**Kick-off: classroom companion robot**

Our customer runs robotics lessons in schools. It owns its robots, carries them from class to class and repairs them in its own workshop. It wants a desk companion that children can program: a two-wheeled, self-balancing robot with a head that turns, a face on a small screen, a camera, a voice and a response to touch. We plan on 300 a year.

**Use**
- It drives about a school table at 100 mm/s, indoors at 10 to 30 °C.
- It runs for one hour on the move, which covers a lesson.
- The head looks at least 65 degrees to each side.
- The face picture is at least 24 mm across, so that a group round the table can read it.

**Size**
- It travels in a case with slots 80 mm deep, 70 mm wide and 165 mm high, with its head straight.
- It weighs no more than 450 g, so that a small child can lift it with one hand.

**Handling**
- Children will push the front of the head with up to 50 N, 116 mm above the table, while they hold the body.
- They will lean on the top with up to 100 N.
- It will tip over on the table several times in a lesson, and has to go on working.
- One switch must cut all drives.

**Charging**
- The schools' USB-C leads are given. Their plug bodies measure up to 12.35 x 6.5 mm, and must go fully home.

**Repair**
- The customer pays for every repair. Worn tyres and tired batteries are the usual ones, and each should take under ten minutes with a screwdriver.

**Cost**
- The aim is 250 dollars a robot, with all tooling written off over the first year's 300.

Processes and suppliers are open.

---

**What a child's hand does to a balancer**

The motors only have to keep the robot upright, but hands load it far harder. A 50 N push at 116 mm puts 50 x 30.9 = 1.5 N m on a head bearing at 85 mm. A central 100 N lean puts 50 N on each wheel. So the structure is sized by hands and the drives by balance.

For balance the wheels and motors don't count: they are about 215 of the 395 g, and sit round the axle. I take the worst case, with the other 180 g at the middle of the head, 82 mm above the axle. A lean of 15 degrees then asks for 0.180 x 9.81 x 0.082 x sin 15 = 0.037 N m from both wheels together. If every printed piece came out solid, the 180 g would be about 220, and the need 0.046 N m.

**Motors inside the wheels**

Small gearmotors are the cheap answer. Two of about 25 mm, end to end between wheels 15.6 mm wide, make 81 mm, and the slot is 70. Stacking them adds belts. Gear play also lets the robot rock before the wheels answer.

I put a brushless outer-rotor motor inside each wheel, driving directly. The stator is 34.4 mm across with a 6 mm stack. At a modest 4 kPa of shear in the air gap it gives 2π x 17.2² x 6 mm³ x 4 kPa = 0.045 N m. I rate it at 0.04, so the pair gives 0.08 N m against the 0.037 needed, which leaves half to right the robot, with 0.18 at peak. Driving at 100 mm/s needs 185 degrees a second; the motor's 1,800 leaves the rest for catching a fall.

Two 686 ball bearings sit in each motor's tube. The tyre's middle plane is 18.8 mm from the robot's, and the outer bearing's is 18.0. A 50 N wheel load therefore puts 50 x 6.7 / 5.9 = 57 N on the outer bearing, and a lean 14 mm to one side 99 N, against its static rating of about 440 N.

**The head needs its own bearing**

The head could sit straight on a micro servo's output. The push would then bend a 4.8 mm brass spline with an M2 thread in it: 50 N x 22.5 mm / 10.5 mm³ = 107 MPa before the teeth's notches, in a servo case that isn't built for it. Instead, a double-row angular contact bearing, 17 x 26 x 7, carries the head. The servo's horn floats in a fork of the neck with 0.03 mm of play, about 0.2 degrees, and carries neither the head's weight nor its tilt.

Turning a 150 g head up to 400 degrees a second in 0.1 s takes about 0.006 N m. The servo is rated at 0.07. At its 0.2 N m stall the horn presses the fork with 28 N on 1.06 x 1.5 mm, about 18 MPa; acetal yields at about 60.

The servo can't stand in the body. Its case reaches 16.7 mm to one side of its output, and the body's top is only 10.5 mm deep on either side of the pan axis. So it hangs upside down in the head.

**Neck and body**

The neck must be hollow for the motor leads: 12 mm outside, 7.2 inside. At the upper cross-screw hole the push gives 50 x 44 / 122 mm³ = 18 MPa, before the hole's own concentration. A printed neck would take that across its layers and could snap, so this piece is turned from aluminium 6061.

The body can be PLA. The shank bears in a bored socket 12 mm wide and 9.5 deep, with about 13 MPa at the edge. The body is printed solid on its side, so a push on the face bends it along its layers.

The strip on top carries the touch foil in a keel, which runs in a slot of the roof. At 2.6 mm over the foil, and resting on the slot's edges, I estimate that it would yield from about 45 N under a lasting load. A 100 N lean would also bend each half of the 1.8 mm roof with 50 N x 12.5 mm / 21.6 mm³ = 29 MPa, and I allow PLA 10 MPa under a lasting load. So the strip is printed solid, 4 mm thick over the foil and nearly as wide as the roof. Over the slotted part it is relieved underneath, and bears only from 14 mm off the middle, beside the side walls. Over 40 mm of length, 100 N then puts 100 x 28 / 4 / 107 mm³ = 6.6 MPa on the strip, and 50 x 3.6 / 21.6 = 8.3 MPa on each side wall, if the hand is central. At 14 mm to one side, one wall takes it all: 100 x 3.6 / 21.6 = 16.7 MPa, over the 10.

**What 300 a year allows**

Twelve pieces could be injection moulded. Even at 3,000 dollars a mould, that is 36,000 dollars, or 120 a robot: nearly half the cost aim. All twelve are printed in PLA instead, and the customer can print spares. This asks for 0.2 to 0.3 mm of play between pieces, flat faces to print on, and boring where a bearing or the neck sits.

PLA doesn't hold small bearing fits under heat, so motor bases and rotor hubs are turned from aluminium and shafts from stainless steel. Tyres and the soft studs over the wheel screws are compression-moulded silicone, with simple tools.

PLA softens at about 55 °C, and the motors are screwed to it. A thermistor on each driver board folds the current back from 45 °C, and cuts it at 50 °C or after 2 s of stall.

**Power, and leads through a turning neck**

The robot draws about 0.5 A at 7.4 V on the move, or 3.7 W. A two-cell pack of 500 mAh holds 3.7 Wh, which is the hour when new and less once it ages. So the pack has 650 mAh, or 4.8 Wh; worn to 80%, it still holds 3.85. At 38 x 20 x 19 mm it doesn't fit beside the motors in an 18 mm body, so it lies in the head, over the servo. Mass up there also makes the robot fall more slowly.

Each motor has its own driver board, so only three wires a side climb to the main board. The six cores run up the pan axis in a 2.8 mm silicone sleeve and twist there; with 75 degrees each way no slip ring is needed. Their plugs are 6.4 mm across the corners and pass the 7.2 mm bore.

The power switch gates the transistor that feeds every drive. Its lever ends 0.65 mm under the rear face, so a backward fall doesn't land on it.

**Bought parts**

Wound stators with magnet rings, bearings, retaining rings, servo, display, camera, speaker, battery, connectors and about fifty small screws.

**Assembly and repair**

1. The pan bearing and neck go into the head floor, and the neck into the body with two cross screws.
2. The leads are threaded up the neck, and the servo bracket clamps their sleeve.
3. Each finished motor is plugged in and screwed to the body, then its wheel goes on.
4. Servo, head shell, boards, battery, rear cap and face follow. The aerial's lead is clipped on before the boards slide in; all other lead plugs on the main board are reached from the open back.

For a tyre, a fingernail lifts four studs; four screws then free cover and rim, and the tyre stretches off without glue. For the battery, four screws free the rear cap; the pack is then unplugged, and a tab pulls it out.

**Check against the brief**

- **Case slot:** met. 68.4 deep, 60.4 wide and 155 mm high with the head straight.
- **Mass:** 395 g with the printed pieces at 0.8 g/cm³, which is PLA with a sparse filling. Solid PLA has 1.24: the body and the strip, about 30 cm³, then add 13 g, and thin walls print nearly solid too. All 125 cm³ or so printed solid would add 55 g and reach the limit of 450 g. To be weighed.
- **Speed:** met; the motors' limit is about 0.97 m/s at the tread.
- **Head turn:** met, 75 degrees each way, with hard stops at 90.
- **Picture:** met, 27.7 mm.
- **One hour:** 4.8 Wh / 3.7 W = 1.3 h on new cells, and 3.85 / 3.7 = 1.04 h on cells worn to 80%. To be tested.
- **50 N push:** the neck holds; even three times its 18 MPa, at the hole's edge, is far below the 275 or so at which 6061-T6 yields. The socket isn't shown to hold: its rear wall, 3.3 mm thick at the cross screws, is to be worked out in bending and tension. The printed head, its screws and the display's glass are to be tested.
- **100 N lean:** the strip holds by the sum above, even if it lasts. The side walls miss under a lasting lean from about 3 mm off the middle, and must grow from 1.8 to about 2.4 mm. The lean, short and lasting, is to be tested, and so is the touch, which 4 mm of plastic may dull.
- **Tipping over:** to be tested. The display's glass stands 0.3 mm proud of the face and can strike the table, so its seat must be deepened first.
- **10 to 30 °C:** to be tested. A 30 °C room leaves 15 degrees of motor heating before the current folds back, so hard driving in a warm room will be limited. Whether an hour at 100 mm/s stays within them is to be worked out; if not, the motor bases need more cooling surface.
- **One switch:** met.
- **USB-C plug:** met. The opening is 13 x 7.2 mm.
- **Ten-minute repairs:** to be timed; four screws each. A failed stator is bonded to its base, so the two are replaced together.
- **Cost:** not costed; parts, labour and silicone tools are to be priced before release. Printing in place of moulds, one plastic for twelve pieces and a stock micro servo serve it.

design.py (build123d, millimetres) builds the pieces and their assembly, and ends with product, the parts list, where each made piece names the folder of its shop programs. Its other words: bodies: what moves as one, the first standing still; joins: how the copies of a body hold; joints: a tree, each at 0 in the pose drawn; holds_by: the pair that keeps a setting, or hand, or load; flexible: thin and springy; rolls: how it runs on the floor; cables: drawn only; order: each copy with the way it comes from, and how far; show: about six seconds of the product at work; along: threaded on before the wire is fixed; in_place: wound, tied or threaded where it sits; yearly: how many are made in a year; spec: the ratings, loads, sizes and flows of such a product; drives: what moves each axis; balances: it walks, flies, swims or balances. Part 1 of 3:

FILE: design.py
"""RIG-Hover: a desk robot that balances on two hub motors and pans its head."""
import math

from build123d import *


# ---- Axes. The face looks toward -x, the left wheel is at -y.
AXLE_Z = 31  # origin of the body and the wheels
NECK_Z = 75.5  # origin of the neck collar: the body's top face
HEAD_Z = 80  # origin of the head's pieces, on the pan axis
PAN = 75
STUD_ANGLE = 56
TREAD_ANGLES = (7.4, 4.4)

# ---- Tapping screws ST2.2, thread-forming screws 1.7 and machine screws M2
PILOT = 1.7
CLEAR = 2.5
SUNK_HEAD = 3.8
SPOT = 4.7  # counterbore for a pan head
SMALL_SCREW, SMALL_PILOT, SMALL_CLEAR = 1.7, 1.4, 2
TAPPING_L, SMALL_L, BOARD_SCREW_L, WHEEL_SCREW_L = 9.5, 6, 5, 6
M2 = 2
PLAY = 0.2  # between printed pieces
EDGE = 0.3  # broken edges and lead-ins

# ---- Body, about the axle
BODY_HALF = 9
BODY_R = 27.2
BODY_TOP = NECK_Z - AXLE_Z
BODY_TOP_X, BODY_TOP_Y, BODY_FACET_X = 10.5, 5.1, 6.3
KNEE_X, KNEE_Z = 17, 30.3
SCOOP_FLOOR = ((9.8, 42.5), (16.1, 29), (24.1, 14))
SCOOP_EDGE = ((2.9, 42.5), (7, 30), (7, 14))
WINDOW_HALF, WINDOW_TOP = 8.5, 34
PANEL_W, PANEL_TOP, PANEL_DEPTH = 5.3, 41.7, 0.6
BODY_BORE = 39.4
MOTOR_SCREW_R = 22.5
CROSS_SCREW_X, CROSS_SCREW_Z, CROSS_CLEAR, CROSS_SPOT = 9.3, (36.4, 41), 2.2, 4.9
CROSS_SCREW_L, WASHER_D, WASHER_T = 6, 4.5, 0.3  # with a captive washer ISO 7092
SOCKET_D, SOCKET_DEPTH = 12, 9.5  # bored H7 for the neck

# ---- Neck collar
NECK_D, NECK_H = SOCKET_D - 0.01, 1.7  # g6
COLLAR_D, COLLAR_TOP = 23.4, 4.5
SHANK_L, SHANK_FLATS = BODY_TOP - WINDOW_TOP, 9.2
NECK_BORE, CUP_D, CUP_CONE, CUP_RIM = 7.2, 13.8, (3.5, 8), 15.2  # way for the motor leads and their plugs
PAN_ID, PAN_OD, PAN_W, PAN_INNER_D, PAN_OUTER_D = 17, 26, 7, 19.9, 23.8  # double-row angular contact ball bearing 3803
PAN_Z, PAN_JOURNAL, PAN_SHOULDER_D, PAN_LAND_D = 6.1, 17.005, 19.4, 16.9  # k5
SNAP_GROOVE_D, SNAP_GROOVE_W, SNAP_T, SNAP_W, SNAP_GAP = 16.4, 1.3, 1.2, 1.75, 2  # flat snap ring for a shaft of 17
NECK_TOP, FORK_HALF, FORK_LEAD_IN = 17.5, 4.5, 0.8  # the fork that takes the servo's horn
HORN_Z, HORN_SLOT_Z, HORN_PLAY = 14.3, 13.9, 0.03

# ---- Hub motor, 40 x 12; z is the distance from the robot's middle plane
FLANGE_D, FLANGE_TOP = 49.6, 10.5
SPIGOT_D, WELL_D, SPIGOT_END = 39, 28, 4.4
TUBE_D, TUBE_STEP_D, TUBE_TOP = 15.97, 18.4, 20.5
BEARING_ID, BEARING_OD, BEARING_W, BEARING_RING, BALL_D, BALL_CIRCLE = 6, 13, 5, 8.2, 2, 9.7  # ball bearing 686
SPRING_ID, SHIM_T, WAVE_T, WAVE_FREE = 6.2, 0.3, 0.1, 0.6  # a wave washer on a shim preloads both bearings
WAVE_H, WAVE_RATED_H = 0.3, 0.4  # it opens from the first to about the second as it takes up the bearings' end play
BEARING_Z = (BODY_HALF + SHIM_T + WAVE_H, TUBE_TOP - BEARING_W)
BEARING_SEAT, JOURNAL, SHOULDER_D = 12.99, 5.99, 11.4  # N7 and g5: the outer rings are pressed in, and the shaft slides through the inner ones
STATOR_D, STATOR_BORE, STATOR_Z, STACK = 34.4, 16, 13, 6
SLOTS, POLES, TOOTH, END_TURNS, AIR_GAP = 12, 14, 2.4, 1.4, 0.3
SHOE, YOKE, SLOT_MOUTH, POLE_GAP = 1.1, 2, 1.6, 1.6
PIN_D, PIN_L, PIN_WALL, PIN_SLOT = 1.5, 8, 0.3, 0.18  # spring pin ISO 8752
PIN_R, PIN_ANGLE, PIN_TOP = 16.3, -180 / SLOTS, STATOR_Z + 1  # it stands in a slot's mouth, and clocks the stator's leads to their holes
ROTOR_D, RING_ID, RING_Z, RING_TOP = 40, 38, 12.8, 23
HUB_UNDER, HUB_TOP, HUB_NOSE_D, HUB_SPIGOT_D = 21.3, 24.5, 8, 37.96
DRIVE_R, DRIVE_HOLE = 9.5, 4.5
SHAFT_END, SHAFT_HEAD_D, SHAFT_TOP, SHAFT_SEAT_D = 6.7, 7.8, 27.1, 6.03
GROOVE_D, GROOVE_W = 5.7, 0.8  # circlip DIN 471 6 x 0.7
CLIP_T, CLIP_LUG, CLIP_BACK, CLIP_GAP, CLIP_LUG_W = 0.7, 2.7, 1.3, 1.5, 2.4
CLIP_Z = BODY_HALF - CLIP_T  # the groove's flank that the wave washer presses the circlip against
MAGNET_D, MAGNET_T, MAGNET_POCKET_D, MAGNET_POCKET = 4, 2, 4.1, 1.5
PHASE_R, PHASE_ANGLES, PHASE_HOLE, LEAD_HOLE = 11.6, (166, 180, 194), 1.5, 0.9
SLEEVE_D, SLEEVE_BORE, SLEEVE_Z = 1.6, 0.8, (7.4, 11.4)
DRIVER_D, DRIVER_T, DRIVER_TAB_HALF, DRIVER_TAB_END = 38.6, 1, 8.3, 33.75
DRIVER_WAIST = (-2.2, 24.6)  # the tab is cut away here, where the lead passes to the board's back
DRIVER_SCREW_R, DRIVER_SCREW_ANGLES, BOARD_HOLE = 16.6, (30, 150, 270), 2.2
BUS_SOCKET, BUS_MOUTH = (15.75, 4.05, 4.25), 28.25  # JST GH, 10 ways, side entry; its mouth looks toward the axle, so the plug covers the board's corner in the window
BUS_PLUG, BUS_MATED, BUS_LATCH_W, BUS_CORE_Z = (13.75, 5.7, 4.15), 7.15, 6, 1.8  # housing GHR-10V-S with its latch
BUS_PLUG_OUT = BUS_MATED - BUS_SOCKET[1]
PLUG_GRIP = 0.01  # a plug is so much wider than its socket, a side

# ---- Wheel, with the motor's z
TRACK = 37.6
TYRE_R, TREAD_R, TYRE_HALF, TREAD_HALF, SHOULDER_R = 31, 30.3, 7.8, 4.9, 2.5
LUGS, LUG_SWEEP, LUG_LENGTH = 36, 5, 5.5  # the last two in degrees
WHEEL_R = 27.2
RIM_R, RIM_INSIDE_R, RIM_START, RIM_TOP = 27.3, 25.8, 10, 26.1
TYRE_BORE_R = 26.7  # the bore as moulded, which is stretched 2% onto the rim; the tread is drawn as fitted
BEAD_H, BEAD_HALF = 0.7, 1.5  # keeps the tyre on
DRIVE_BOSS_D, DRIVE_BOSS_END = 4, 22
COVER_EDGE, COVER_FACE_R, COVER_FACE, PAD_TOP = 26.6, 24.9, 28.8, 30
PAD_FOOT = ((2.9, 0.8), (15.3, 7.1), (20.7, 4.2))
PAD_CROWN = ((3.3, 0.7), (14.4, 6.3), (19.3, 3.3))
PAD_GROOVE_R, PAD_GROOVE_W, PAD_GROOVE_DEPTH = 6.6, 1.3, 1.1
STUD_R, STUD_D, STUD_TOP, STUD_WELL, STUD_WELL_MOUTH, STUD_WELL_FLOOR = 15.3, 4.8, 30.2, 5.7, 7.1, 28.7
STUD_SEAT, STUD_FOOT_D, STUD_FOOT, STUD_LIP_D = 27.5, 5.5, 0.4, 4.7  # a stud's foot snaps under a lip of the cover

# ---- Head shell and face plate
FACE_X, FRONT_X, REAR_X, BACK_X = -36.5, -33.1, 27.6, 30
HEAD_BOTTOM, HEAD_TOP = -0.5, 67
UPPER_HALF, LOWER_HALF, UPPER_CHAMFER, LOWER_CHAMFER = 18.5, 19, 2.8, 3.2
WALL = 1.8
INSIDE_HALF, INSIDE_TOP, INSIDE_BOTTOM = UPPER_HALF - WALL, HEAD_TOP - WALL, HEAD_BOTTOM + WALL
# A cheek's section: upper foot, crest from and to, lower foot, half width over the crest
CHEEK_FACE = (42.5, 33, 22.4, 14.3, 22.5)
CHEEK_FRONT = (42.8, 33.5, 22.2, 13.5, 22.2)
CHEEK_REAR, CHEEK_REAR_X = (44.6, 41.2, 18.7, 15.5, 19.9), 14
BELLY_CUT = ((-27.3, HEAD_BOTTOM), (-22.6, 5), (11.5, 7), (16.4, HEAD_BOTTOM))
FACE_SCREW_Y, FACE_SCREW_Z = 13.5, (5.1, 57.4)
DISPLAY_Z, GLASS_D, GLASS_T, GLASS_SEAT = 27, 36, 1.2, 0.9
LCD_D, LCD_T = 31.5, 2
BOSS_R, BOSS_END_X = 2.8, -24.7
FRONT_BULKHEAD_TOP, REAR_BULKHEAD_X, REAR_BULKHEAD_TOP = 10.5, 13, 9.3
SHELF_Z, SHELF_T, POCKET_X, POCKET_WALL, POCKET_PLAY = 42.6, 1.6, (BOSS_END_X, 11), 1.4, 0.25  # the battery's pocket
POCKET_LIP, POCKET_LIP_Z = 3.5, (62.1, 63.4)  # between the lips the cells have room to swell
RAIL_Y, RAIL_LIP, RAIL_END_X = 13.4, 1.6, 18

# ---- Camera hood and top strip
HOOD_X, HOOD_HALF, HOOD_BOTTOM, HOOD_CORNER = -37.4, 9.9, 54.9, 2.6
HOOD_BROW, HOOD_RIDGE_X, HOOD_RIDGE, HOOD_BACK_X, HOOD_BACK = 73.4, -32.8, 75.3, -27.2, 73
CAMERA_Z, CONE_D, CONE_FLOOR_D, CONE_DEPTH, LENS_HOLE = 63.5, 13, 9.2, 1.1, 7.4
CORE_INSET, CORE_X = 1.2, -30  # the hood's part in the face plate's notch
CAMERA_SIDE, CAMERA_BASE_T, BARREL_D, BARREL_L = 8.5, 2.5, 7, 2.8
CLAMP_T, CLAMP_HALF, CLAMP_SCREW_Y, CLAMP_SCREW_Z = 1.8, 10.5, 6.4, 58.5
CLAMP_X, CAMERA_PAD = CORE_X + 0.35, (8, 8, 0.5)  # the clamp stands clear of the hood, and squeezes a foam pad behind the camera
STRIP_X, STRIP_END_X, STRIP_TOP, STRIP_CHAMFER = HOOD_BACK_X + PLAY, 19, 71, 0.9
STRIP_FRONT_HALF, STRIP_HALF, STRIP_STEP_X, STRIP_RAMP_X, STRIP_TAIL_X = 14.8, 15.5, -15.6, -20, 15.4
STRIP_MID_HALF, STRIP_MID_X, STRIP_SEAT = 15.2, -12.4, 14  # it bears on the roof from the seat outward
KEEL_HALF, KEEL_FOOT_HALF, KEEL_BOTTOM, KEEL_END_X = 4, 5.5, 63.8, 11
FOIL_WAY_HALF, FOIL_Z = 2.7, STRIP_TOP - 4

# ---- Rear cap
CAP_HALF, CAP_BOTTOM, CAP_TOP = 22.5, -1.5, 67.7
WING_EDGE = ((15.3, 64), (9.4, 17.4), (20.4, CAP_BOTTOM))
WING_KNEE_R = 6
RECESS_TOP, RECESS_BOTTOM, RECESS_X, RECESS_DEPTH = 35.5, 19, (15.5, 13.1), 1
CAP_SCREWS, TOP_BOSS_HALF = ((-7.8, 4.5), (7.8, 4.5), (0, 64.4)), 2.5
SPEAKER, SPEAKER_AT, SPEAKER_SEAT, DIAPHRAGM = (30, 20, 6.8), (-5.5, 27), 0.6, (18, 12)
SOUND_SLOTS, SOUND_SLOT_W, SOUND_PITCH, PEEP_HOLE, SWITCH_DISH = (9, 12, 12, 12, 9), 1.5, 3, 2, 1.8
CAP_PILOT_Y, CAP_PILOT = (4, 10), 1.5
USB_OPENING, USB_CORNER = (7.2, 13), 0.8  # for the largest body of a USB Type-C plug, 6.5 x 12.35
LEVER_SLOT = (3.5, 7)  # leaves room for a fingernail at both ends of the switch's travel
POST_AT = (-11, 45.2)  # keeps the battery in its pocket

# ---- Head floor and pan servo
FLOOR_Z, FLOOR_TOP, FLOOR_HALF, FLOOR_CHAMFER, FLOOR_WALL_TOP = 0.4, 3, 16.4, 3, 8.5
FLOOR_FRONT_X, FLOOR_REAR_X = -23.6, 14.8
TAB_X, TAB_HALF, TAB_SCREW = -32, 9.5, (-29.4, 5.5)  # a long driver passes before the body
FLOOR_SCREW_Y, FLOOR_SCREW_Z, FLOOR_SCREW_X = 13.2, 6.6, 17
HOUSING_HALF, HOUSING_R, HOUSING_TOP = 13, 15, 12.35  # round the pan bearing
BRACKET_Z, BRACKET_T, BRACKET_SCREW_X, BRACKET_SCREW_Y = 12.5, 2.5, 10.8, 11.2  # its skirt bears on the bearing, so it stands just clear of the housing
BRACKET_HALF, NOSE_HALF, NOSE_T = 13.2, 4.6, 4
SKIRT_D, SKIRT_FOOT, SKIRT_ROOT, FRAME_HALF, FRAME_END = 25.9, 1.1, 2.8, 8.3, 2.8
KEYHOLE_D, KEYHOLE_HALF, KEYHOLE_X, FORK_GAP = 13, 3.3, -10, 0.4  # ways in the bracket for the servo's gear cover and for the fork
# The sleeve of the motor leads rises on the pan axis, swings out between the horn and the cup, and bends over the rim
HOSE_D, HOSE_BORE, HOSE_SQUEEZE = 2.8, 2.2, 0.2
HOSE_FOOT, HOSE_SWING_R, HOSE_RISE_X, HOSE_BEND_R, HOSE_Z, HOSE_END_X = -8, 6, 5.25, 3.2, 13.1, 15.5
SERVO_L, SERVO_W, SERVO_AXIS, SERVO_UP, SERVO_DOWN = 22.8, 12.2, 6.1, 6.8, 15.9  # micro servo
EARS_L, EAR_T, EAR_PITCH, EAR_HOLE = 32.3, 2.5, 27.8, 2
GEAR_COVER_D, GEAR_COVER_H, SIDE_COVER_D, SPLINE_D, SPLINE_H, SPLINE_TEETH, SPLINE_THREAD = 11.6, 4, 5.6, 4.8, 3, 21, 4
HORN_T, HORN_FLOOR, HORN_HUB_D, HORN_HUB_H, HORN_ARM, HORN_REACH = 1.5, 1.2, 7.2, 3.7, 4.4, 7.6  # the arm ends inside the snap ring, so that it floats in the fork
SERVO_MID_X = SERVO_AXIS - SERVO_L / 2
EAR_X = (SERVO_MID_X - EAR_PITCH / 2, SERVO_MID_X + EAR_PITCH / 2)
SPLINE_TOP = SERVO_UP + GEAR_COVER_H + SPLINE_H
EAR_Z = NECK_Z - HEAD_Z + HORN_Z + HORN_FLOOR + SPLINE_TOP
BRACKET_TOP = EAR_Z - EAR_T
PAN_SEAT = NECK_Z - HEAD_Z + PAN_Z

# ---- Main board, whose x and y are the head's x and z, and battery
BOARD_X, BOARD_Z, BOARD_T, BOARD_BACK_Y = (-27, 27.3), (17, 58.5), 1.2, 12.6
BOARD_NOTCH = (-23.6, 54.3)
BOARD_SCREWS = ((-15, 20.6), (10, 20.6), (-17.5, 54.3), (10, 54.3))
BOARD_FACE_Y = BOARD_BACK_Y - BOARD_T
CARRIER_Y, CARRIER_Z = (14.8, 16.5), (16.4, 58.3)
CARRIER_WINDOW, CARRIER_WINDOW_X, CARRIER_BOSS_D = (17, 24, 3), 11, 4.6
EAR_SCREW = (13.2, 13)
SOCKET_X = 15.6
SOCKET_Z = {"right": 19.7, "left": 25.6, "servo": 30.2, "speaker": 34.8, "touch": 56.2}
# A socket's length beyond its outer pins, its width and its height
SMALL_PITCH, SMALL_SOCKET, SMALL_MATED = 1.25, (3, 3.2, 4.2), 5.7  # Molex PicoBlade, top entry
POWER_PITCH, POWER_SOCKET, POWER_MATED, POWER_AT = 2.5, (4.9, 5.75, 7), 9.8, (18.4, 48.5)  # JST XH, top entry
RIBBON_X, RIBBON_Z, RIBBON_PITCH, RIBBON_SOCKET = -26.7, {24: 43.5, 12: DISPLAY_Z}, 0.5, (5.6, 2)  # Hirose FH12
USB_AT, USB_SHELL = (24.7, 23.4), (8.94, 7.3, 3.26)  # USB-C receptacle, 16 pins
MODULE_AT, MODULE_SIZE, MODULE_JACK = (-3, 47), (18, 19.2, 3.2), (6, 7)
SWITCH_AT, SWITCH_BODY, SWITCH_LEVER, SWITCH_TRAVEL = (25.1, 42.5), (8.6, 4.5, 4.4), (2, 2, 1.5), 2  # the lever ends 0.65 under the cap's face, which takes a fall
SWITCH_PINS, SWITCH_LEGS = (-2, 0, 2), (-4.1, 4.1)
LIGHT_Z, BOOT_Z, MICROPHONE_Z = (31.6, 34.4), 51.5, 56
BATTERY, BATTERY_PAD, POST_PAD, PAD_FITTED = (38, 20, 19), (12, 18, 1.5), (4.5, 9, 1.5), 1.05  # foam pads at both ends are squeezed by 30%
BATTERY_X, BATTERY_Y = POCKET_X[0] + PAD_FITTED, -INSIDE_HALF + POCKET_PLAY + BATTERY[1] / 2
BATTERY_END, BATTERY_TOP = BATTERY_X + BATTERY[0], SHELF_Z + BATTERY[2]
POST_X = BATTERY_END + PAD_FITTED
PULL_TAB, PULL_TAB_OUT = (30, 8, 0.1), 12
FOIL, AERIAL, AERIAL_AT = (30, 5, 0.2), (9, 20, 0.4), (-5, 52.4)

ON_BASE = (Align.CENTER, Align.CENTER, Align.MIN)
X, Y, Z = Vector(1, 0, 0), Vector(0, 1, 0), Vector(0, 0, 1)
SIDES = (-1, 1)


def polar(r, angle):
    return r * math.cos(math.radians(angle)), r * math.sin(math.radians(angle))


def both_sides(half):
    """A symmetric outline from the points of its right half."""
    return [*half, *[(-u, v) for u, v in reversed(half)]]


def outline(plane, points):
    """A sketch of one closed polygon."""
    with BuildSketch(plane) as sketch:
        with BuildLine():
            Polyline(*points, close=True)
        make_face()
    return sketch.sketch


def prism(axis, start, end, points, mode=Mode.ADD):
    """Extrudes a polygon along X (points y, z), Y (points x, z) or Z (points x, y)."""
    plane = {X: Plane.YZ.offset(start), Y: Plane.XZ.offset(-start), Z: Plane.XY.offset(start)}[axis]
    return extrude(outline(plane, points), amount=end - start, dir=axis, mode=mode)


def block(xs, ys, zs, mode=Mode.ADD):
    """A box between its limits."""
    with Locations((sum(xs) / 2, sum(ys) / 2, sum(zs) / 2)):
        Box(abs(xs[1] - xs[0]), abs(ys[1] - ys[0]), abs(zs[1] - zs[0]), mode=mode)


def seat(at, way):
    """A place whose z points along way."""
    return Plane(origin=at, z_dir=way).location


def boss(at, way, d, length, mode=Mode.ADD):
    with Locations(seat(at, way)):
        Cylinder(d / 2, length, align=ON_BASE, mode=mode)


def hole(at, way, d, depth):
    boss(at, way, d, depth, Mode.SUBTRACT)


def taper(at, way, mouth, d, depth):
    """A countersink or lead-in."""
    with Locations(seat(at, way)):
        Cone(mouth / 2, d / 2, depth, align=ON_BASE, mode=Mode.SUBTRACT)


def sunk_hole(at, way, depth):
    hole(at, way, CLEAR, depth)
    taper(at, way, SUNK_HEAD + 0.1, CLEAR, (SUNK_HEAD + 0.1 - CLEAR) / 2)


def turned(points):
    """Revolves a section of (radius, z) points about Z."""
    revolve(outline(Plane.XZ, points), Axis.Z)


# ================================================================ body and neck

def make_body():
    touch = math.degrees(math.atan2(KNEE_Z, KNEE_X) - math.acos(BODY_R / math.hypot(KNEE_X, KNEE_Z)))
    flank = [polar(BODY_R, touch), (KNEE_X, KNEE_Z), (BODY_TOP_X, BODY_TOP)]
    with BuildPart() as body:
        with BuildSketch(Plane.XZ):
            with BuildLine():
                Polyline(*both_sides(flank))
                ThreePointArc(polar(BODY_R, 180 - touch), (0, -BODY_R), flank[0])
            make_face()
        extrude(amount=BODY_HALF, both=True)
        chamfer([e for e in body.edges() if abs(e.center().Y) > BODY_HALF - 0.01], EDGE)
        # four facets narrow the shoulders
        for sx in SIDES:
            for sy in SIDES:
                a, b, c = (Vector(sx * x, sy * y, z) for x, y, z in ((BODY_TOP_X, BODY_TOP_Y, BODY_TOP), (BODY_FACET_X, BODY_HALF, BODY_TOP), (KNEE_X, BODY_HALF, KNEE_Z)))
                split(bisect_by=Plane(origin=a, z_dir=(b - a).cross(c - a) * -sx * sy), keep=Keep.BOTTOM)
        # a scoop in the front and the back, which runs out downward
        with BuildPart(mode=Mode.PRIVATE) as scoop:
            with BuildSketch(Plane.XZ):
                with BuildLine():
                    ThreePointArc(*SCOOP_FLOOR)
                    Polyline(SCOOP_FLOOR[2], (BODY_R, SCOOP_FLOOR[2][1]), (BODY_R, SCOOP_FLOOR[0][1]), SCOOP_FLOOR[0])
                make_face()
            extrude(amount=BODY_HALF, both=True)
            prism(X, 0, BODY_R, both_sides(SCOOP_EDGE), Mode.INTERSECT)
        with PolarLocations(0, 2):
            add(scoop.part, mode=Mode.SUBTRACT)
        # seats of both motors, and the window for their sockets
        hole((0, -BODY_HALF, 0), Y, BODY_BORE, 2 * BODY_HALF)
        block((-WINDOW_HALF, WINDOW_HALF), (-BODY_HALF, BODY_HALF), (0, WINDOW_TOP), Mode.SUBTRACT)
        for side in SIDES:
            taper((0, side * BODY_HALF, 0), -side * Y, BODY_BORE + 0.8, BODY_BORE, 0.4)
            block((0, -side * PANEL_W), (side * (BODY_HALF - PANEL_DEPTH), side * BODY_HALF), (WINDOW_TOP, PANEL_TOP), Mode.SUBTRACT)
        for x, z in MOTOR_SCREWS:
            hole((x, -BODY_HALF, z), Y, PILOT, 2 * BODY_HALF)
        # the neck's socket bears all round, and takes the head's tilt; the ledge under it carries the shank and keys its flats
        hole((0, 0, BODY_TOP), -Z, SOCKET_D, SOCKET_DEPTH)
        taper((0, 0, BODY_TOP), -Z, SOCKET_D + 2 * EDGE, SOCKET_D, EDGE)
        key_x, key_y = SOCKET_D / 2 + PLAY, (SHANK_FLATS + PLAY) / 2
        block((-key_x, key_x), (-key_y, key_y), (WINDOW_TOP, BODY_TOP - SOCKET_DEPTH), Mode.SUBTRACT)
        # two screws draw the shank to the socket's rear, and hold it against turning and lifting
        for z in CROSS_SCREW_Z:
            hole((0, 0, z), X, CROSS_CLEAR, CROSS_SCREW_X)
        with BuildSketch(Plane.YZ.offset(CROSS_SCREW_X)):
            with Locations((0, sum(CROSS_SCREW_Z) / 2)):
                SlotCenterToCenter(CROSS_SCREW_Z[1] - CROSS_SCREW_Z[0], CROSS_SPOT, rotation=90)
        extrude(amount=BODY_R, mode=Mode.SUBTRACT)
    return body.part


def make_neck_collar():
    """Aluminium: a printed neck of this size would snap under a hand."""
    neck_r, collar_r, journal_r, land_r, bore_r, cup_r = (d / 2 for d in (NECK_D, COLLAR_D, PAN_JOURNAL, PAN_LAND_D, NECK_BORE, CUP_D))
    groove = (PAN_Z + PAN_W, PAN_Z + PAN_W + SNAP_GROOVE_W)
    with BuildPart() as collar:
        turned([(bore_r + EDGE, -SHANK_L), (neck_r - EDGE, -SHANK_L), (neck_r, EDGE - SHANK_L), (neck_r, NECK_H), (collar_r - EDGE, NECK_H), (collar_r, NECK_H + EDGE), (collar_r, COLLAR_TOP),
                (PAN_SHOULDER_D / 2, COLLAR_TOP), (PAN_SHOULDER_D / 2, PAN_Z), (journal_r, PAN_Z), (journal_r, groove[0]), (SNAP_GROOVE_D / 2, groove[0]), (SNAP_GROOVE_D / 2, groove[1]),
                (land_r, groove[1]), (land_r, NECK_TOP - EDGE), (land_r - EDGE, NECK_TOP), (cup_r, NECK_TOP), (cup_r, CUP_CONE[1]),
                (bore_r, CUP_CONE[0]), (bore_r, EDGE - SHANK_L)])
        for side in SIDES:
            block((-neck_r, neck_r), (side * SHANK_FLATS / 2, side * NECK_D), (-SHANK_L, -SOCKET_DEPTH), Mode.SUBTRACT)
        # the rim is cut down but for a fork at the front, whose flanks are the pan's hard stops
        with BuildSketch(Plane.XY.offset(CUP_RIM)):
            Circle(collar_r)
            Rectangle(collar_r, 2 * FORK_HALF, align=(Align.MAX, Align.CENTER), mode=Mode.SUBTRACT)
        extrude(amount=NECK_TOP - CUP_RIM, mode=Mode.SUBTRACT)
        with BuildPart(mode=Mode.SUBTRACT):  # the edge that the leads' sleeve passes is broken
            turned([(0, CUP_RIM - EDGE), (cup_r, CUP_RIM - EDGE), (cup_r + EDGE, CUP_RIM), (0, CUP_RIM)])
            split(bisect_by=Plane.YZ)
        # the horn's arm lies in this slot: it gives its torque, and carries nothing else
        half = (HORN_ARM + HORN_PLAY) / 2
        prism(X, -collar_r, 0, both_sides(((half, HORN_SLOT_Z), (half, NECK_TOP - FORK_LEAD_IN), (half + FORK_LEAD_IN, NECK_TOP))), Mode.SUBTRACT)
        for z in CROSS_SCREW_Z:
            hole((0, 0, z - BODY_TOP), X, M2, NECK_D)
    return collar.part


def make_snap_ring():
    with BuildPart() as ring:
        with BuildSketch():
            Circle(SNAP_GROOVE_D / 2 + SNAP_W)
            Circle(SNAP_GROOVE_D / 2, mode=Mode.SUBTRACT)
            Rectangle(SNAP_GAP, PAN_OD, align=(Align.CENTER, Align.MIN), mode=Mode.SUBTRACT)
        extrude(amount=SNAP_T)
    return ring.part


def hose_way():
    """The ends of the sleeve's straights and arcs, and its last bend's middle, in the head: x, z and the lean from upright toward the rear."""
    swing = math.degrees(math.acos(1 - HOSE_RISE_X / (2 * HOSE_SWING_R)))
    rise, knee, (aside, up) = polar(HOSE_SWING_R, swing)[1], HOSE_Z - HOSE_BEND_R, polar(HOSE_BEND_R, 45)
    return [(0, HOSE_FOOT, 0), (0, knee - 2 * rise, 0), (HOSE_RISE_X / 2, knee - rise, swing), (HOSE_RISE_X, knee, 0),
            (HOSE_RISE_X + HOSE_BEND_R - aside, knee + up, 45), (HOSE_RISE_X + HOSE_BEND_R, HOSE_Z, 90), (HOSE_END_X, HOSE_Z, 90)]


def make_neck_sleeve():
    foot, start, middle, knee, _, over, end = ((x, z) for x, z, _ in hose_way())
    with BuildPart() as sleeve:
        with BuildLine(Plane.XZ) as way:
            Line(foot, start)
            RadiusArc(start, middle, HOSE_SWING_R)
            RadiusArc(middle, knee, -HOSE_SWING_R)
            RadiusArc(knee, over, HOSE_BEND_R)
            Line(over, end)
        with BuildSketch(Plane.XY.offset(HOSE_FOOT)):
            Circle(HOSE_D / 2)
            Circle(HOSE_BORE / 2, mode=Mode.SUBTRACT)
        sweep(path=way.wire())
    return sleeve.part


# ================================================================ hub motor

MOTOR_SCREWS = [polar(MOTOR_SCREW_R, 45 + 90 * k) for k in range(4)]
DRIVER_SCREWS = [polar(DRIVER_SCREW_R, a) for a in DRIVER_SCREW_ANGLES]
PHASE_LEADS = [polar(PHASE_R, a) for a in PHASE_ANGLES]
STATOR_PIN = polar(PIN_R, PIN_ANGLE)
DRIVE_BOSSES = [polar(DRIVE_R, a) for a in (45, 225)]
STUDS = [polar(STUD_R, 90 * k) for k in range(4)]


def make_motor_base():
    seat_r, tube_r, spigot_r = BEARING_SEAT / 2, TUBE_D / 2, SPIGOT_D / 2
    with BuildPart() as base:
        turned([(WELL_D / 2, SPIGOT_END), (spigot_r - EDGE, SPIGOT_END), (spigot_r, SPIGOT_END + EDGE), (spigot_r, BODY_HALF), (FLANGE_D / 2, BODY_HALF),
                (FLANGE_D / 2, FLANGE_TOP), (TUBE_STEP_D / 2, FLANGE_TOP), (TUBE_STEP_D / 2, STATOR_Z), (tube_r, STATOR_Z), (tube_r, TUBE_TOP - EDGE), (tube_r - EDGE, TUBE_TOP),
                (seat_r + EDGE, TUBE_TOP), (seat_r, TUBE_TOP - EDGE), (seat_r, BEARING_Z[1]), (SHOULDER_D / 2, BEARING_Z[1]), (SHOULDER_D / 2, BEARING_Z[0] + BEARING_W),
                (seat_r, BEARING_Z[0] + BEARING_W), (seat_r, BODY_HALF + EDGE), (seat_r + EDGE, BODY_HALF), (WELL_D / 2, BODY_HALF)])
        for places, d in ((MOTOR_SCREWS, CLEAR), (DRIVER_SCREWS, M2), (PHASE_LEADS, PHASE_HOLE), ([STATOR_PIN], PIN_D)):
            with Locations(*places):
                Hole(d / 2)
    return base.part


def make_rotor_hub():
    bore_r, spigot_r, rotor_r = BEARING_ID / 2, HUB_SPIGOT_D / 2, ROTOR_D / 2
    with BuildPart() as hub:
        turned([(bore_r, TUBE_TOP), (HUB_NOSE_D / 2, TUBE_TOP), (HUB_NOSE_D / 2, HUB_UNDER), (spigot_r - EDGE, HUB_UNDER), (spigot_r, HUB_UNDER + EDGE), (spigot_r, RING_TOP),
                (rotor_r, RING_TOP), (rotor_r, HUB_TOP - EDGE), (rotor_r - EDGE, HUB_TOP), (bore_r + EDGE, HUB_TOP), (bore_r, HUB_TOP - EDGE)])
        for places, d in ((STUDS, M2), (DRIVE_BOSSES, DRIVE_HOLE)):
            with Locations(*places):
                Hole(d / 2)
    return hub.part


def make_motor_shaft():
    r, head_r, seat_r = JOURNAL / 2, SHAFT_HEAD_D / 2, SHAFT_SEAT_D / 2
    with BuildPart() as shaft:
        turned([(0, SHAFT_END), (r - EDGE, SHAFT_END), (r, SHAFT_END + EDGE), (r, CLIP_Z), (GROOVE_D / 2, CLIP_Z), (GROOVE_D / 2, CLIP_Z + GROOVE_W), (r, CLIP_Z + GROOVE_W),
                (r, TUBE_TOP), (seat_r, TUBE_TOP + EDGE), (seat_r, HUB_TOP), (head_r, HUB_TOP), (head_r, SHAFT_TOP), (0, SHAFT_TOP)])
        hole((0, 0, SHAFT_END), Z, MAGNET_POCKET_D, MAGNET_POCKET)
    return shaft.part


def make_stator():
    with BuildPart() as stator:
        with BuildSketch(Plane.XY.offset(STATOR_Z)):
            Circle(STATOR_D / 2)
            Circle(STATOR_D / 2 - SHOE, mode=Mode.SUBTRACT)
            with PolarLocations(STATOR_D / 2, SLOTS, start_angle=180 / SLOTS):
                Rectangle(3 * SHOE, SLOT_MOUTH, mode=Mode.SUBTRACT)
            with PolarLocations(STATOR_D / 4, SLOTS):
                Rectangle(STATOR_D / 2 - 1, TOOTH)
            Circle(STATOR_BORE / 2 + YOKE)
            Circle(STATOR_BORE / 2, mode=Mode.SUBTRACT)
        extrude(amount=STACK)
    return stator.part


def make_windings():
    root, tip = STATOR_BORE / 2 + YOKE + 0.3, STATOR_D / 2 - SHOE - 0.4
    with BuildPart() as coil:
        with BuildSketch(Plane.YZ.offset(root)):
            with Locations((0, STATOR_Z + STACK / 2)):
                RectangleRounded(TOOTH + 2 * END_TURNS, STACK + 2 * END_TURNS, END_TURNS)
                Rectangle(TOOTH, STACK, mode=Mode.SUBTRACT)
        extrude(amount=tip - root)
    with BuildPart() as windings:
        with PolarLocations(0, SLOTS):
            add(coil.part)
        with Locations((0, 0, STATOR_Z - END_TURNS / 2)):  # the links from coil to coil
            Cylinder(root + 1.6, 0.6)
            Cylinder(root + 0.8, 0.6, mode=Mode.SUBTRACT)
    return windings.part


def make_magnet_ring():
    with BuildPart() as ring:
        with BuildSketch(Plane.XY.offset(STATOR_Z)):
            Circle(RING_ID / 2 + 0.1)
            Circle(STATOR_D / 2 + AIR_GAP, mode=Mode.SUBTRACT)
            with PolarLocations(RING_ID / 2, POLES):
                Rectangle(RING_ID - STATOR_D, POLE_GAP, mode=Mode.SUBTRACT)
        extrude(amount=STACK)
        with BuildSketch(Plane.XY.offset(RING_Z)):
            Circle(ROTOR_D / 2)
            Circle(RING_ID / 2, mode=Mode.SUBTRACT)
        extrude(amount=RING_TOP - RING_Z)
    return ring.part


def make_tube(inside, outside, length):
    """A sleeve, a shim or a bearing's ring, standing on z = 0."""
    with BuildPart() as tube:
        Cylinder(outside / 2, length, align=ON_BASE)
        Hole(inside / 2)
    return tube.part


def make_inner_ring():
    with BuildPart() as ring:
        add(make_tube(BEARING_ID, BEARING_RING, BEARING_W))
        with Locations((0, 0, BEARING_W / 2)):  # raceway
            Torus(BALL_CIRCLE / 2, BALL_D / 2 + 0.03, mode=Mode.SUBTRACT)
    return ring.part


def make_outer_ring():
    with BuildPart() as ring:
        add(make_tube(BEARING_RING + 0.2, BEARING_OD, BEARING_W))
        with Locations((0, 0, BEARING_W / 2)):  # the row of balls
            Torus(BALL_CIRCLE / 2, BALL_D / 2)
    return ring.part


def make_wave_washer():
    """Three waves, at its working height."""
    def edge(d):
        wave = (WAVE_H - WAVE_T) / 2
        return Edge.make_spline([(*polar(d / 2, angle), wave + polar(wave, 3 * angle)[0]) for angle in range(0, 360, 10)], periodic=True)

    with BuildPart() as washer:
        extrude(Face.make_surface_from_curves(edge(SPRING_ID), edge(BEARING_RING)), amount=WAVE_T, dir=Z)
    return washer.part


def make_spring_pin():
    """It runs down from z = 0."""
    with BuildPart() as pin:
        boss((0, 0, 0), -Z, PIN_D, PIN_L)
        chamfer(pin.edges().filter_by(GeomType.CIRCLE), PIN_WALL / 2)
        hole((0, 0, 0), -Z, PIN_D - 2 * PIN_WALL, PIN_L)
        block((-PIN_SLOT / 2, PIN_SLOT / 2), (-PIN_D, 0), (-PIN_L, 0), Mode.SUBTRACT)
    return pin.part


def make_circlip():
    inner, across = GROOVE_D / 2, (CLIP_GAP + CLIP_LUG_W) / 2
    with BuildPart() as clip:
        with BuildSketch():
            with Locations((0, 0.2 * CLIP_BACK)):
                Circle(inner + 0.8 * CLIP_BACK)
            with Locations(*[(side * across, -0.6 * inner) for side in SIDES]):
                Rectangle(CLIP_LUG_W, inner + CLIP_LUG, align=(Align.CENTER, Align.MAX))
            Circle(inner + CLIP_LUG, mode=Mode.INTERSECT)
            Circle(inner, mode=Mode.SUBTRACT)
            Rectangle(CLIP_GAP, inner + 2 * CLIP_LUG, align=(Align.CENTER, Align.MAX), mode=Mode.SUBTRACT)
            with Locations(*[(side * across, -inner - 1) for side in SIDES]):
                Circle(0.6, mode=Mode.SUBTRACT)
        extrude(amount=CLIP_T)
    return clip.part


def make_sensor_magnet():
    with BuildPart() as magnet:
        Cylinder(MAGNET_D / 2, MAGNET_T, align=ON_BASE)
        chamfer(magnet.edges().filter_by(GeomType.CIRCLE), 0.15)
    return magnet.part


def make_driver_board():
    with BuildPart() as board:
        with BuildSketch() as sketch:
            Rectangle(2 * DRIVER_TAB_HALF, DRIVER_TAB_END, align=(Align.CENTER, Align.MIN))
            with Locations(DRIVER_WAIST):
                Rectangle(DRIVER_D, DRIVER_D, align=(Align.MAX, Align.MAX), mode=Mode.SUBTRACT)
            Circle(DRIVER_D / 2)
            fillet([v for v in sketch.vertices() if DRIVER_D / 4 < v.Y < BUS_MOUTH], 0.5)
            with Locations(*DRIVER_SCREWS):
                Circle(BOARD_HOLE / 2, mode=Mode.SUBTRACT)
            with Locations(*PHASE_LEADS):
                Circle(LEAD_HOLE / 2, mode=Mode.SUBTRACT)
        extrude(amount=DRIVER_T)
    return board.part


def make_bus_socket():
    """Its mouth lies at y = 0 and looks toward -y."""
    (w, depth, high), inside = BUS_SOCKET, BUS_PLUG[1] - BUS_PLUG_OUT
    with BuildPart() as socket:
        block((-w / 2, w / 2), (0, depth), (0, high))
        block((1.1 - w / 2, w / 2 - 1.1), (0, inside), (0.8, high - 0.8), Mode.SUBTRACT)
        block((-2, 2), (0, inside), (0.4, 0.8), Mode.SUBTRACT)  # keyway
    return socket.part


def make_bus_plug():
    (w, _, high), (wide, long, thick) = BUS_SOCKET, BUS_PLUG
    with BuildPart() as plug:
        block((1.1 - w / 2 - PLUG_GRIP, w / 2 - 1.1 + PLUG_GRIP), (0, long - BUS_PLUG_OUT), (0.8, high - 0.8))
        block((-1.9, 1.9), (0, long - BUS_PLUG_OUT), (0.45, 0.8))
        block((-wide / 2, wide / 2), (-BUS_PLUG_OUT, 0), (high - thick, high - 0.8))
        block((-BUS_LATCH_W / 2, BUS_LATCH_W / 2), (-BUS_PLUG_OUT, 0), (high - 0.8, high))  # the latch's key; its hook inside the socket isn't drawn
    return plug.part


# ================================================================ wheel

def bead(r):
    """The ridge on the rim and the groove in the tyre, about their middle plane."""
    return [(r, -BEAD_HALF - BEAD_H), (r + BEAD_H, -BEAD_HALF), (r + BEAD_H, BEAD_HALF), (r, BEAD_HALF + BEAD_H)]


def make_rim():
    with BuildPart() as rim:
        turned([(0, HUB_TOP), (RIM_INSIDE_R - 1, HUB_TOP), (RIM_INSIDE_R, HUB_TOP - 1), (RIM_INSIDE_R, RIM_START), (RIM_R - EDGE, RIM_START), (RIM_R, RIM_START + EDGE),
                *[(r, TRACK / 2 + z) for r, z in bead(RIM_R)], (RIM_R, RIM_TOP - EDGE), (RIM_R - EDGE, RIM_TOP), (0, RIM_TOP)])
        # two bosses key it to the rotor hub, and the shaft's head centres it
        with BuildSketch(Plane.XY.offset(HUB_TOP)):
            with Locations(*DRIVE_BOSSES):
                Circle(DRIVE_BOSS_D / 2)
        extrude(amount=DRIVE_BOSS_END - HUB_TOP)
        chamfer([e for e in rim.edges() if abs(e.center().Z - DRIVE_BOSS_END) < 0.01 and e.length < 20], EDGE)
        for places, d in (([(0, 0)], SHAFT_HEAD_D + EDGE), (STUDS, CLEAR)):
            with Locations(*places):
                Hole(d / 2)
        taper((0, 0, HUB_TOP), Z, SHAFT_HEAD_D + 3 * EDGE, SHAFT_HEAD_D + EDGE, EDGE)
    return rim.part


def make_wheel_cover():
    with BuildPart() as pad:
        loft([outline(Plane.XY.offset(z), [*half, *[(r, -t) for r, t in reversed(half)]]) for z, half in ((COVER_FACE, PAD_FOOT), (PAD_TOP, PAD_CROWN))], ruled=True)
        groove = ((PAD_GROOVE_R - PAD_GROOVE_W / 2, PAD_TOP), (PAD_GROOVE_R - 0.2, PAD_TOP - PAD_GROOVE_DEPTH), (PAD_GROOVE_R + 0.2, PAD_TOP - PAD_GROOVE_DEPTH), (PAD_GROOVE_R + PAD_GROOVE_W / 2, PAD_TOP))
        prism(Y, -STUD_R, STUD_R, groove, Mode.SUBTRACT)
    with BuildPart() as cover:
        turned([(0, RIM_TOP), (WHEEL_R, RIM_TOP), (WHEEL_R, COVER_EDGE), (COVER_FACE_R, COVER_FACE), (0, COVER_FACE)])
        with PolarLocations(0, len(STUDS)):
            add(pad.part)
        # the wheel's screws lie under the studs
        pocket = STUD_FOOT_D + PLAY
        for x, y in STUDS:
            sunk_hole((x, y, STUD_SEAT), -Z, STUD_SEAT - RIM_TOP)
            hole((x, y, STUD_SEAT), Z, pocket, STUD_FOOT)
            taper((x, y, STUD_SEAT + STUD_FOOT), Z, pocket, STUD_LIP_D, (pocket - STUD_LIP_D) / 2)
            hole((x, y, STUD_SEAT), Z, STUD_LIP_D, PAD_TOP)
            hole((x, y, STUD_WELL_FLOOR), Z, STUD_WELL, PAD_TOP)
            taper((x, y, PAD_TOP), -Z, STUD_WELL_MOUTH, STUD_WELL, (STUD_WELL_MOUTH - STUD_WELL) / 2)
        hole((0, 0, RIM_TOP), Z, SHAFT_HEAD_D + 2 * PLAY, SHAFT_TOP + EDGE - RIM_TOP)
        taper((0, 0, RIM_TOP), Z, SHAFT_HEAD_D + 2 * (PLAY + EDGE), SHAFT_HEAD_D + 2 * PLAY, EDGE)
    return cover.part


def make_stud():
    """A soft cap, which a fingernail lifts out."""
    r, foot_r, foot_top = STUD_D / 2, STUD_FOOT_D / 2, STUD_SEAT + STUD_FOOT
    with BuildPart() as stud:
        turned([(0, STUD_SEAT), (foot_r, STUD_SEAT), (foot_r, foot_top), (r, foot_top + foot_r - r), (r, STUD_TOP - EDGE), (r - EDGE, STUD_TOP), (0, STUD_TOP)])
    return stud.part


def make_tyre():
    sweep, length = (TYRE_R * math.radians(a) for a in (LUG_SWEEP, LUG_LENGTH))
    tip = (sweep + length) / 2
    with BuildPart() as lug:
        chevron = ((tip, 0), (tip - sweep, TREAD_HALF), (-tip, TREAD_HALF), (tip - length, 0), (-tip, -TREAD_HALF), (tip - sweep, -TREAD_HALF))
        prism(X, TREAD_R - 1, TYRE_R + 1, chevron)
        Cylinder(TYRE_R, 2 * TYRE_HALF, mode=Mode.INTERSECT)
    with BuildPart() as tyre:
        with BuildSketch(Plane.XZ) as section:
            with BuildLine():
                mouth = [(TYRE_BORE_R, TYRE_HALF - 1.5), (WHEEL_R, TYRE_HALF - 0.6), (WHEEL_R + 0.1, TYRE_HALF), (TREAD_R, TYRE_HALF)]
                Polyline(*bead(TYRE_BORE_R), *mouth, *[(r, -z) for r, z in reversed(mouth)], close=True)
            make_face()
            fillet(section.vertices().group_by(Axis.X)[-1], SHOULDER_R)
        revolve(axis=Axis.Z)
        with PolarLocations(0, LUGS, start_angle=-(LUG_SWEEP + LUG_LENGTH) / 2):
            add(lug.part)
    return tyre.part


# ================================================================ head

def head_section(cheek, grow=0.0, crest=True):
    """The head's outline across X, with or without the cheeks."""
    top, upper, lower, bottom = HEAD_TOP + grow, UPPER_HALF + grow, LOWER_HALF + grow, HEAD_BOTTOM - grow
    ridge = [(cheek[4], cheek[2]), (cheek[4], cheek[1])] if crest else []
    return both_sides([(lower - LOWER_CHAMFER, bottom), (lower, bottom + LOWER_CHAMFER), (lower, cheek[3]), *ridge, (upper, cheek[0]), (upper, top - UPPER_CHAMFER), (upper - UPPER_CHAMFER, top)])


def hood_section(inset, top):
    half, bottom = HOOD_HALF - inset, HOOD_BOTTOM + inset
    corner = HOOD_CORNER - 0.6 * inset
    return both_sides([(half - corner, bottom), (half, bottom + corner), (half, top)])


def wing(grow=0.0):
    """The side view of the rear cap, as a sketch on the middle plane."""
    with BuildSketch(Plane.XZ) as sketch:
        with BuildLine():
            Polyline(*WING_EDGE, (BACK_X, CAP_BOTTOM), (BACK_X, CAP_TOP), (REAR_X + 1, CAP_TOP), close=True)
        make_face()
        fillet(sketch.vertices().sort_by(Axis.X)[0], WING_KNEE_R)
        if grow:
            offset(amount=grow, kind=Kind.INTERSECTION)
    return sketch.sketch


FACE_SCREWS = [(side * FACE_SCREW_Y, z) for z in FACE_SCREW_Z for side in SIDES]
BRACKET_SCREWS = [(way * BRACKET_SCREW_X, side * BRACKET_SCREW_Y) for way in SIDES for side in SIDES]

def make_head_shell():
    with BuildPart() as skin:
        loft([outline(Plane.YZ.offset(x), head_section(cheek)) for x, cheek in ((FRONT_X, CHEEK_FRONT), (CHEEK_REAR_X, CHEEK_REAR))], ruled=True)
        extrude(wing(PLAY), amount=2 * CAP_HALF, both=True, mode=Mode.SUBTRACT)
        prism(X, WING_EDGE[1][0] - 1, REAR_X, head_section(CHEEK_REAR, crest=False))
    with BuildPart() as room:
        corner = UPPER_CHAMFER - 1
        prism(X, FRONT_X, REAR_X, both_sides([(INSIDE_HALF - corner, INSIDE_BOTTOM), (INSIDE_HALF, INSIDE_BOTTOM + corner), (INSIDE_HALF, INSIDE_TOP - corner), (INSIDE_HALF - corner, INSIDE_TOP)]))
        # the cheeks are hollow, and run out before the cap
        hollows = ((FRONT_X, CHEEK_FRONT[4] - WALL, CHEEK_FRONT[2], CHEEK_FRONT[1]), (WING_EDGE[1][0] - 3, INSIDE_HALF + 0.3, CHEEK_REAR[2] + 1, CHEEK_REAR[1] - 2))
        loft([outline(Plane.YZ.offset(x), both_sides([(INSIDE_HALF - 0.5, CARRIER_Z[0]), (half, low), (half, high), (INSIDE_HALF - 0.5, CHEEK_FRONT[0])])) for x, half, low, high in hollows], ruled=True)
    with BuildPart() as shell:
        add(skin.part)
        add(room.part, mode=Mode.SUBTRACT)
        inside = (-INSIDE_HALF - 0.1, INSIDE_HALF + 0.1)
        # bulkheads before and behind the floor; the rear one is notched for the motor leads
        block((FRONT_X, FLOOR_FRONT_X - PLAY), inside, (INSIDE_BOTTOM - 0.1, FRONT_BULKHEAD_TOP))
        for side in SIDES:
            block((REAR_BULKHEAD_X, REAR_X), (side * (CAP_SCREWS[1][0] - BOSS_R), side * inside[1]), (INSIDE_BOTTOM - 0.1, REAR_BULKHEAD_TOP))
            boss((FRONT_X, side * FACE_SCREW_Y, FACE_SCREW_Z[1]), X, 2 * BOSS_R, BOSS_END_X - FRONT_X)
            prism(X, FRONT_X, BOSS_END_X, [(side * y, z) for y, z in ((FACE_SCREW_Y - BOSS_R, FACE_SCREW_Z[1]), (FACE_SCREW_Y, FACE_SCREW_Z[1] - BOSS_R), (inside[1], FACE_SCREW_Z[1] - BOSS_R),
                                                                      (inside[1], INSIDE_TOP - 1), (inside[1] - 1.5, INSIDE_TOP + 0.1), (FACE_SCREW_Y - BOSS_R, INSIDE_TOP + 0.1))])
        hole((0, 0, INSIDE_BOTTOM - 0.1), Z, 2 * (HOUSING_R + PLAY), REAR_BULKHEAD_TOP)  # room for the pan bearing's housing
        low = CAP_SCREWS[2][1] - TOP_BOSS_HALF  # the battery passes under this boss
        prism(Y, -TOP_BOSS_HALF, TOP_BOSS_HALF, ((REAR_X, low), (REAR_X, INSIDE_TOP + 0.1), (KEEL_END_X + 2, INSIDE_TOP + 0.1), (KEEL_END_X + 2 + INSIDE_TOP - low, low)))
        # the battery's pocket lies over the servo: a shelf, a front wall, two lips, and a side wall that hangs from the roof past the top strip's keel
        front, under, side_y, (lip_low, lip_high) = POCKET_X[0] - POCKET_WALL, SHELF_Z - SHELF_T, BATTERY_Y + BATTERY[1] / 2 + POCKET_PLAY, POCKET_LIP_Z
        tie_y = KEEL_FOOT_HALF + EDGE
        with BuildPart(mode=Mode.PRIVATE) as pocket:
            prism(X, front, POCKET_X[1], ((-UPPER_HALF + 1, under), (side_y + POCKET_WALL, under), (side_y + POCKET_WALL, lip_low - 1), (tie_y + POCKET_WALL, lip_low + 1), (tie_y + POCKET_WALL, INSIDE_TOP + 0.1),
                                         (tie_y, INSIDE_TOP + 0.1), (tie_y, lip_high), (-UPPER_HALF + 1, lip_high)))
            block((POCKET_X[0], POCKET_X[1]), (-INSIDE_HALF, side_y), (SHELF_Z, lip_low), Mode.SUBTRACT)
            block((POCKET_X[0], POCKET_X[1]), (POCKET_LIP - INSIDE_HALF, side_y - POCKET_LIP), (lip_low, lip_high), Mode.SUBTRACT)
            prism(Y, -INSIDE_HALF, side_y, ((POCKET_X[1] - 2, SHELF_Z), (POCKET_X[1], SHELF_Z - 0.6), (POCKET_X[1], SHELF_Z)), Mode.SUBTRACT)  # lead-in
        add(pocket.part)
        # two grooved rails for the board carrier
        for edge, way in zip(CARRIER_Z, SIDES):
            root, lip, slot_y = edge + way * PLAY, edge - way * RAIL_LIP, CARRIER_Y[0] - PLAY
            back = root + way * 1.9 if way < 0 else INSIDE_TOP + 0.1
            prism(X, FRONT_X, RAIL_END_X, ((inside[1], root), (slot_y, root), (slot_y, lip), (RAIL_Y, lip), (RAIL_Y, back), (inside[1], back)))
        # opening for the floor, and the step for its tab
        for side in SIDES:
            prism(Y, *sorted((side * INSIDE_HALF, side * CAP_HALF)), BELLY_CUT, Mode.SUBTRACT)
        (front, _), (knee_x, knee_z), _, (rear, _) = BELLY_CUT
        front_z = HEAD_BOTTOM + (knee_z - HEAD_BOTTOM) * (FLOOR_FRONT_X - PLAY - front) / (knee_x - front)
        prism(Y, -INSIDE_HALF, INSIDE_HALF, ((front, HEAD_BOTTOM), (FLOOR_FRONT_X - PLAY, front_z), (REAR_BULKHEAD_X, belly_z(REAR_BULKHEAD_X)), (rear, HEAD_BOTTOM)), Mode.SUBTRACT)
        block((TAB_X - PLAY, FLOOR_FRONT_X), (-TAB_HALF - PLAY, TAB_HALF + PLAY), (HEAD_BOTTOM, FLOOR_TOP), Mode.SUBTRACT)
        # notch for the hood, slot for the top strip
        core_half = HOOD_HALF - CORE_INSET + PLAY
        block((FRONT_X, CORE_X + PLAY), (-core_half, core_half), (INSIDE_TOP, HEAD_TOP), Mode.SUBTRACT)
        block((FRONT_X, KEEL_END_X + PLAY), (-KEEL_HALF - PLAY, KEEL_HALF + PLAY), (INSIDE_TOP, HEAD_TOP), Mode.SUBTRACT)
        for y, z in FACE_SCREWS:
            hole((FRONT_X, y, z), X, PILOT, 7.5)
        for y, z in CAP_SCREWS:
            hole((REAR_X, y, z), -X, PILOT, 8)
        for side in SIDES:
            hole((TAB_SCREW[0], side * TAB_SCREW[1], FLOOR_TOP), Z, PILOT, FRONT_BULKHEAD_TOP - FLOOR_TOP)
            hole((REAR_X, side * FLOOR_SCREW_Y, FLOOR_SCREW_Z), -X, CLEAR, REAR_X - REAR_BULKHEAD_X)
            hole((REAR_X, side * FLOOR_SCREW_Y, FLOOR_SCREW_Z), -X, SPOT, REAR_X - FLOOR_SCREW_X)
            block((FLOOR_SCREW_X, REAR_X), [side * FLOOR_SCREW_Y + way * SPOT / 2 for way in SIDES], (FLOOR_SCREW_Z, REAR_BULKHEAD_TOP), Mode.SUBTRACT)
    return shell.part


def belly_z(x):
    """Height of the slanted rear edge of the shell's opening."""
    (x0, z0), (x1, z1) = BELLY_CUT[2:]
    return z0 + (z1 - z0) * (x - x0) / (x1 - x0)


def make_face_plate():
    with BuildPart() as plate:
        prism(X, FACE_X, FRONT_X, head_section(CHEEK_FACE))
        chamfer(plate.faces().sort_by(Axis.X)[0].edges(), 0.2)
        prism(X, FACE_X, FRONT_X, hood_section(CORE_INSET - PLAY, HEAD_TOP), Mode.SUBTRACT)
        hole((FACE_X, 0, DISPLAY_Z), X, GLASS_D + 2 * PLAY, GLASS_SEAT)
        hole((FACE_X, 0, DISPLAY_Z), X, LCD_D + 3 * PLAY, FRONT_X - FACE_X)
        for y, z in FACE_SCREWS:
            sunk_hole((FACE_X, y, z), X, FRONT_X - FACE_X)
    return plate.part


def make_camera_hood():
    with BuildPart() as hood:
        prism(X, HOOD_X, HOOD_BACK_X, hood_section(0, HOOD_RIDGE))
        prism(Y, -HOOD_HALF, HOOD_HALF, ((HOOD_X, HOOD_BOTTOM), (HOOD_X, HOOD_BROW), (HOOD_RIDGE_X, HOOD_RIDGE), (HOOD_BACK_X, HOOD_BACK), (HOOD_BACK_X, HEAD_TOP + 0.1), (FACE_X, HEAD_TOP + 0.1), (FACE_X, HOOD_BOTTOM)), Mode.INTERSECT)
        chamfer([e for e in hood.faces().sort_by(Axis.X)[0].edges() if e.center().Z < HOOD_BROW - 1], EDGE)
        prism(X, FACE_X, CORE_X, hood_section(CORE_INSET, HEAD_TOP + 1))
        taper((HOOD_X, 0, CAMERA_Z), X, CONE_D, CONE_FLOOR_D, CONE_DEPTH)
        hole((HOOD_X, 0, CAMERA_Z), X, LENS_HOLE, CORE_X - HOOD_X)
        taper((HOOD_X + CONE_DEPTH, 0, CAMERA_Z), X, LENS_HOLE + 2 * PLAY, LENS_HOLE, PLAY)
        half = CAMERA_SIDE / 2 + PLAY
        block((CORE_X - CAMERA_BASE_T, HOOD_BACK_X), (-half, half), (CAMERA_Z - half, CAMERA_Z + half), Mode.SUBTRACT)
        block((CORE_X - 0.9, CORE_X), (-3.3, 3.3), (HOOD_BOTTOM, CAMERA_Z), Mode.SUBTRACT)  # for the ribbon
        for side in SIDES:
            hole((CORE_X, side * CLAMP_SCREW_Y, CLAMP_SCREW_Z), -X, SMALL_PILOT, SMALL_L - CLAMP_T + 0.5)
    return hood.part


def make_camera_clamp():
    """Stands on the face plate with two legs, so that its screws draw the hood tight; its bridge holds the camera in."""
    leg = HOOD_HALF - CORE_INSET + PLAY
    with BuildPart() as clamp:
        prism(Z, HOOD_BOTTOM + 1, INSIDE_TOP - 0.3, [(x, y) for y, x in both_sides(((CLAMP_HALF, CLAMP_X + CLAMP_T), (CLAMP_HALF, FRONT_X), (leg, FRONT_X), (leg, CLAMP_X)))])
        for side in SIDES:
            hole((CLAMP_X, side * CLAMP_SCREW_Y, CLAMP_SCREW_Z), X, SMALL_CLEAR, CLAMP_T)
    return clamp.part
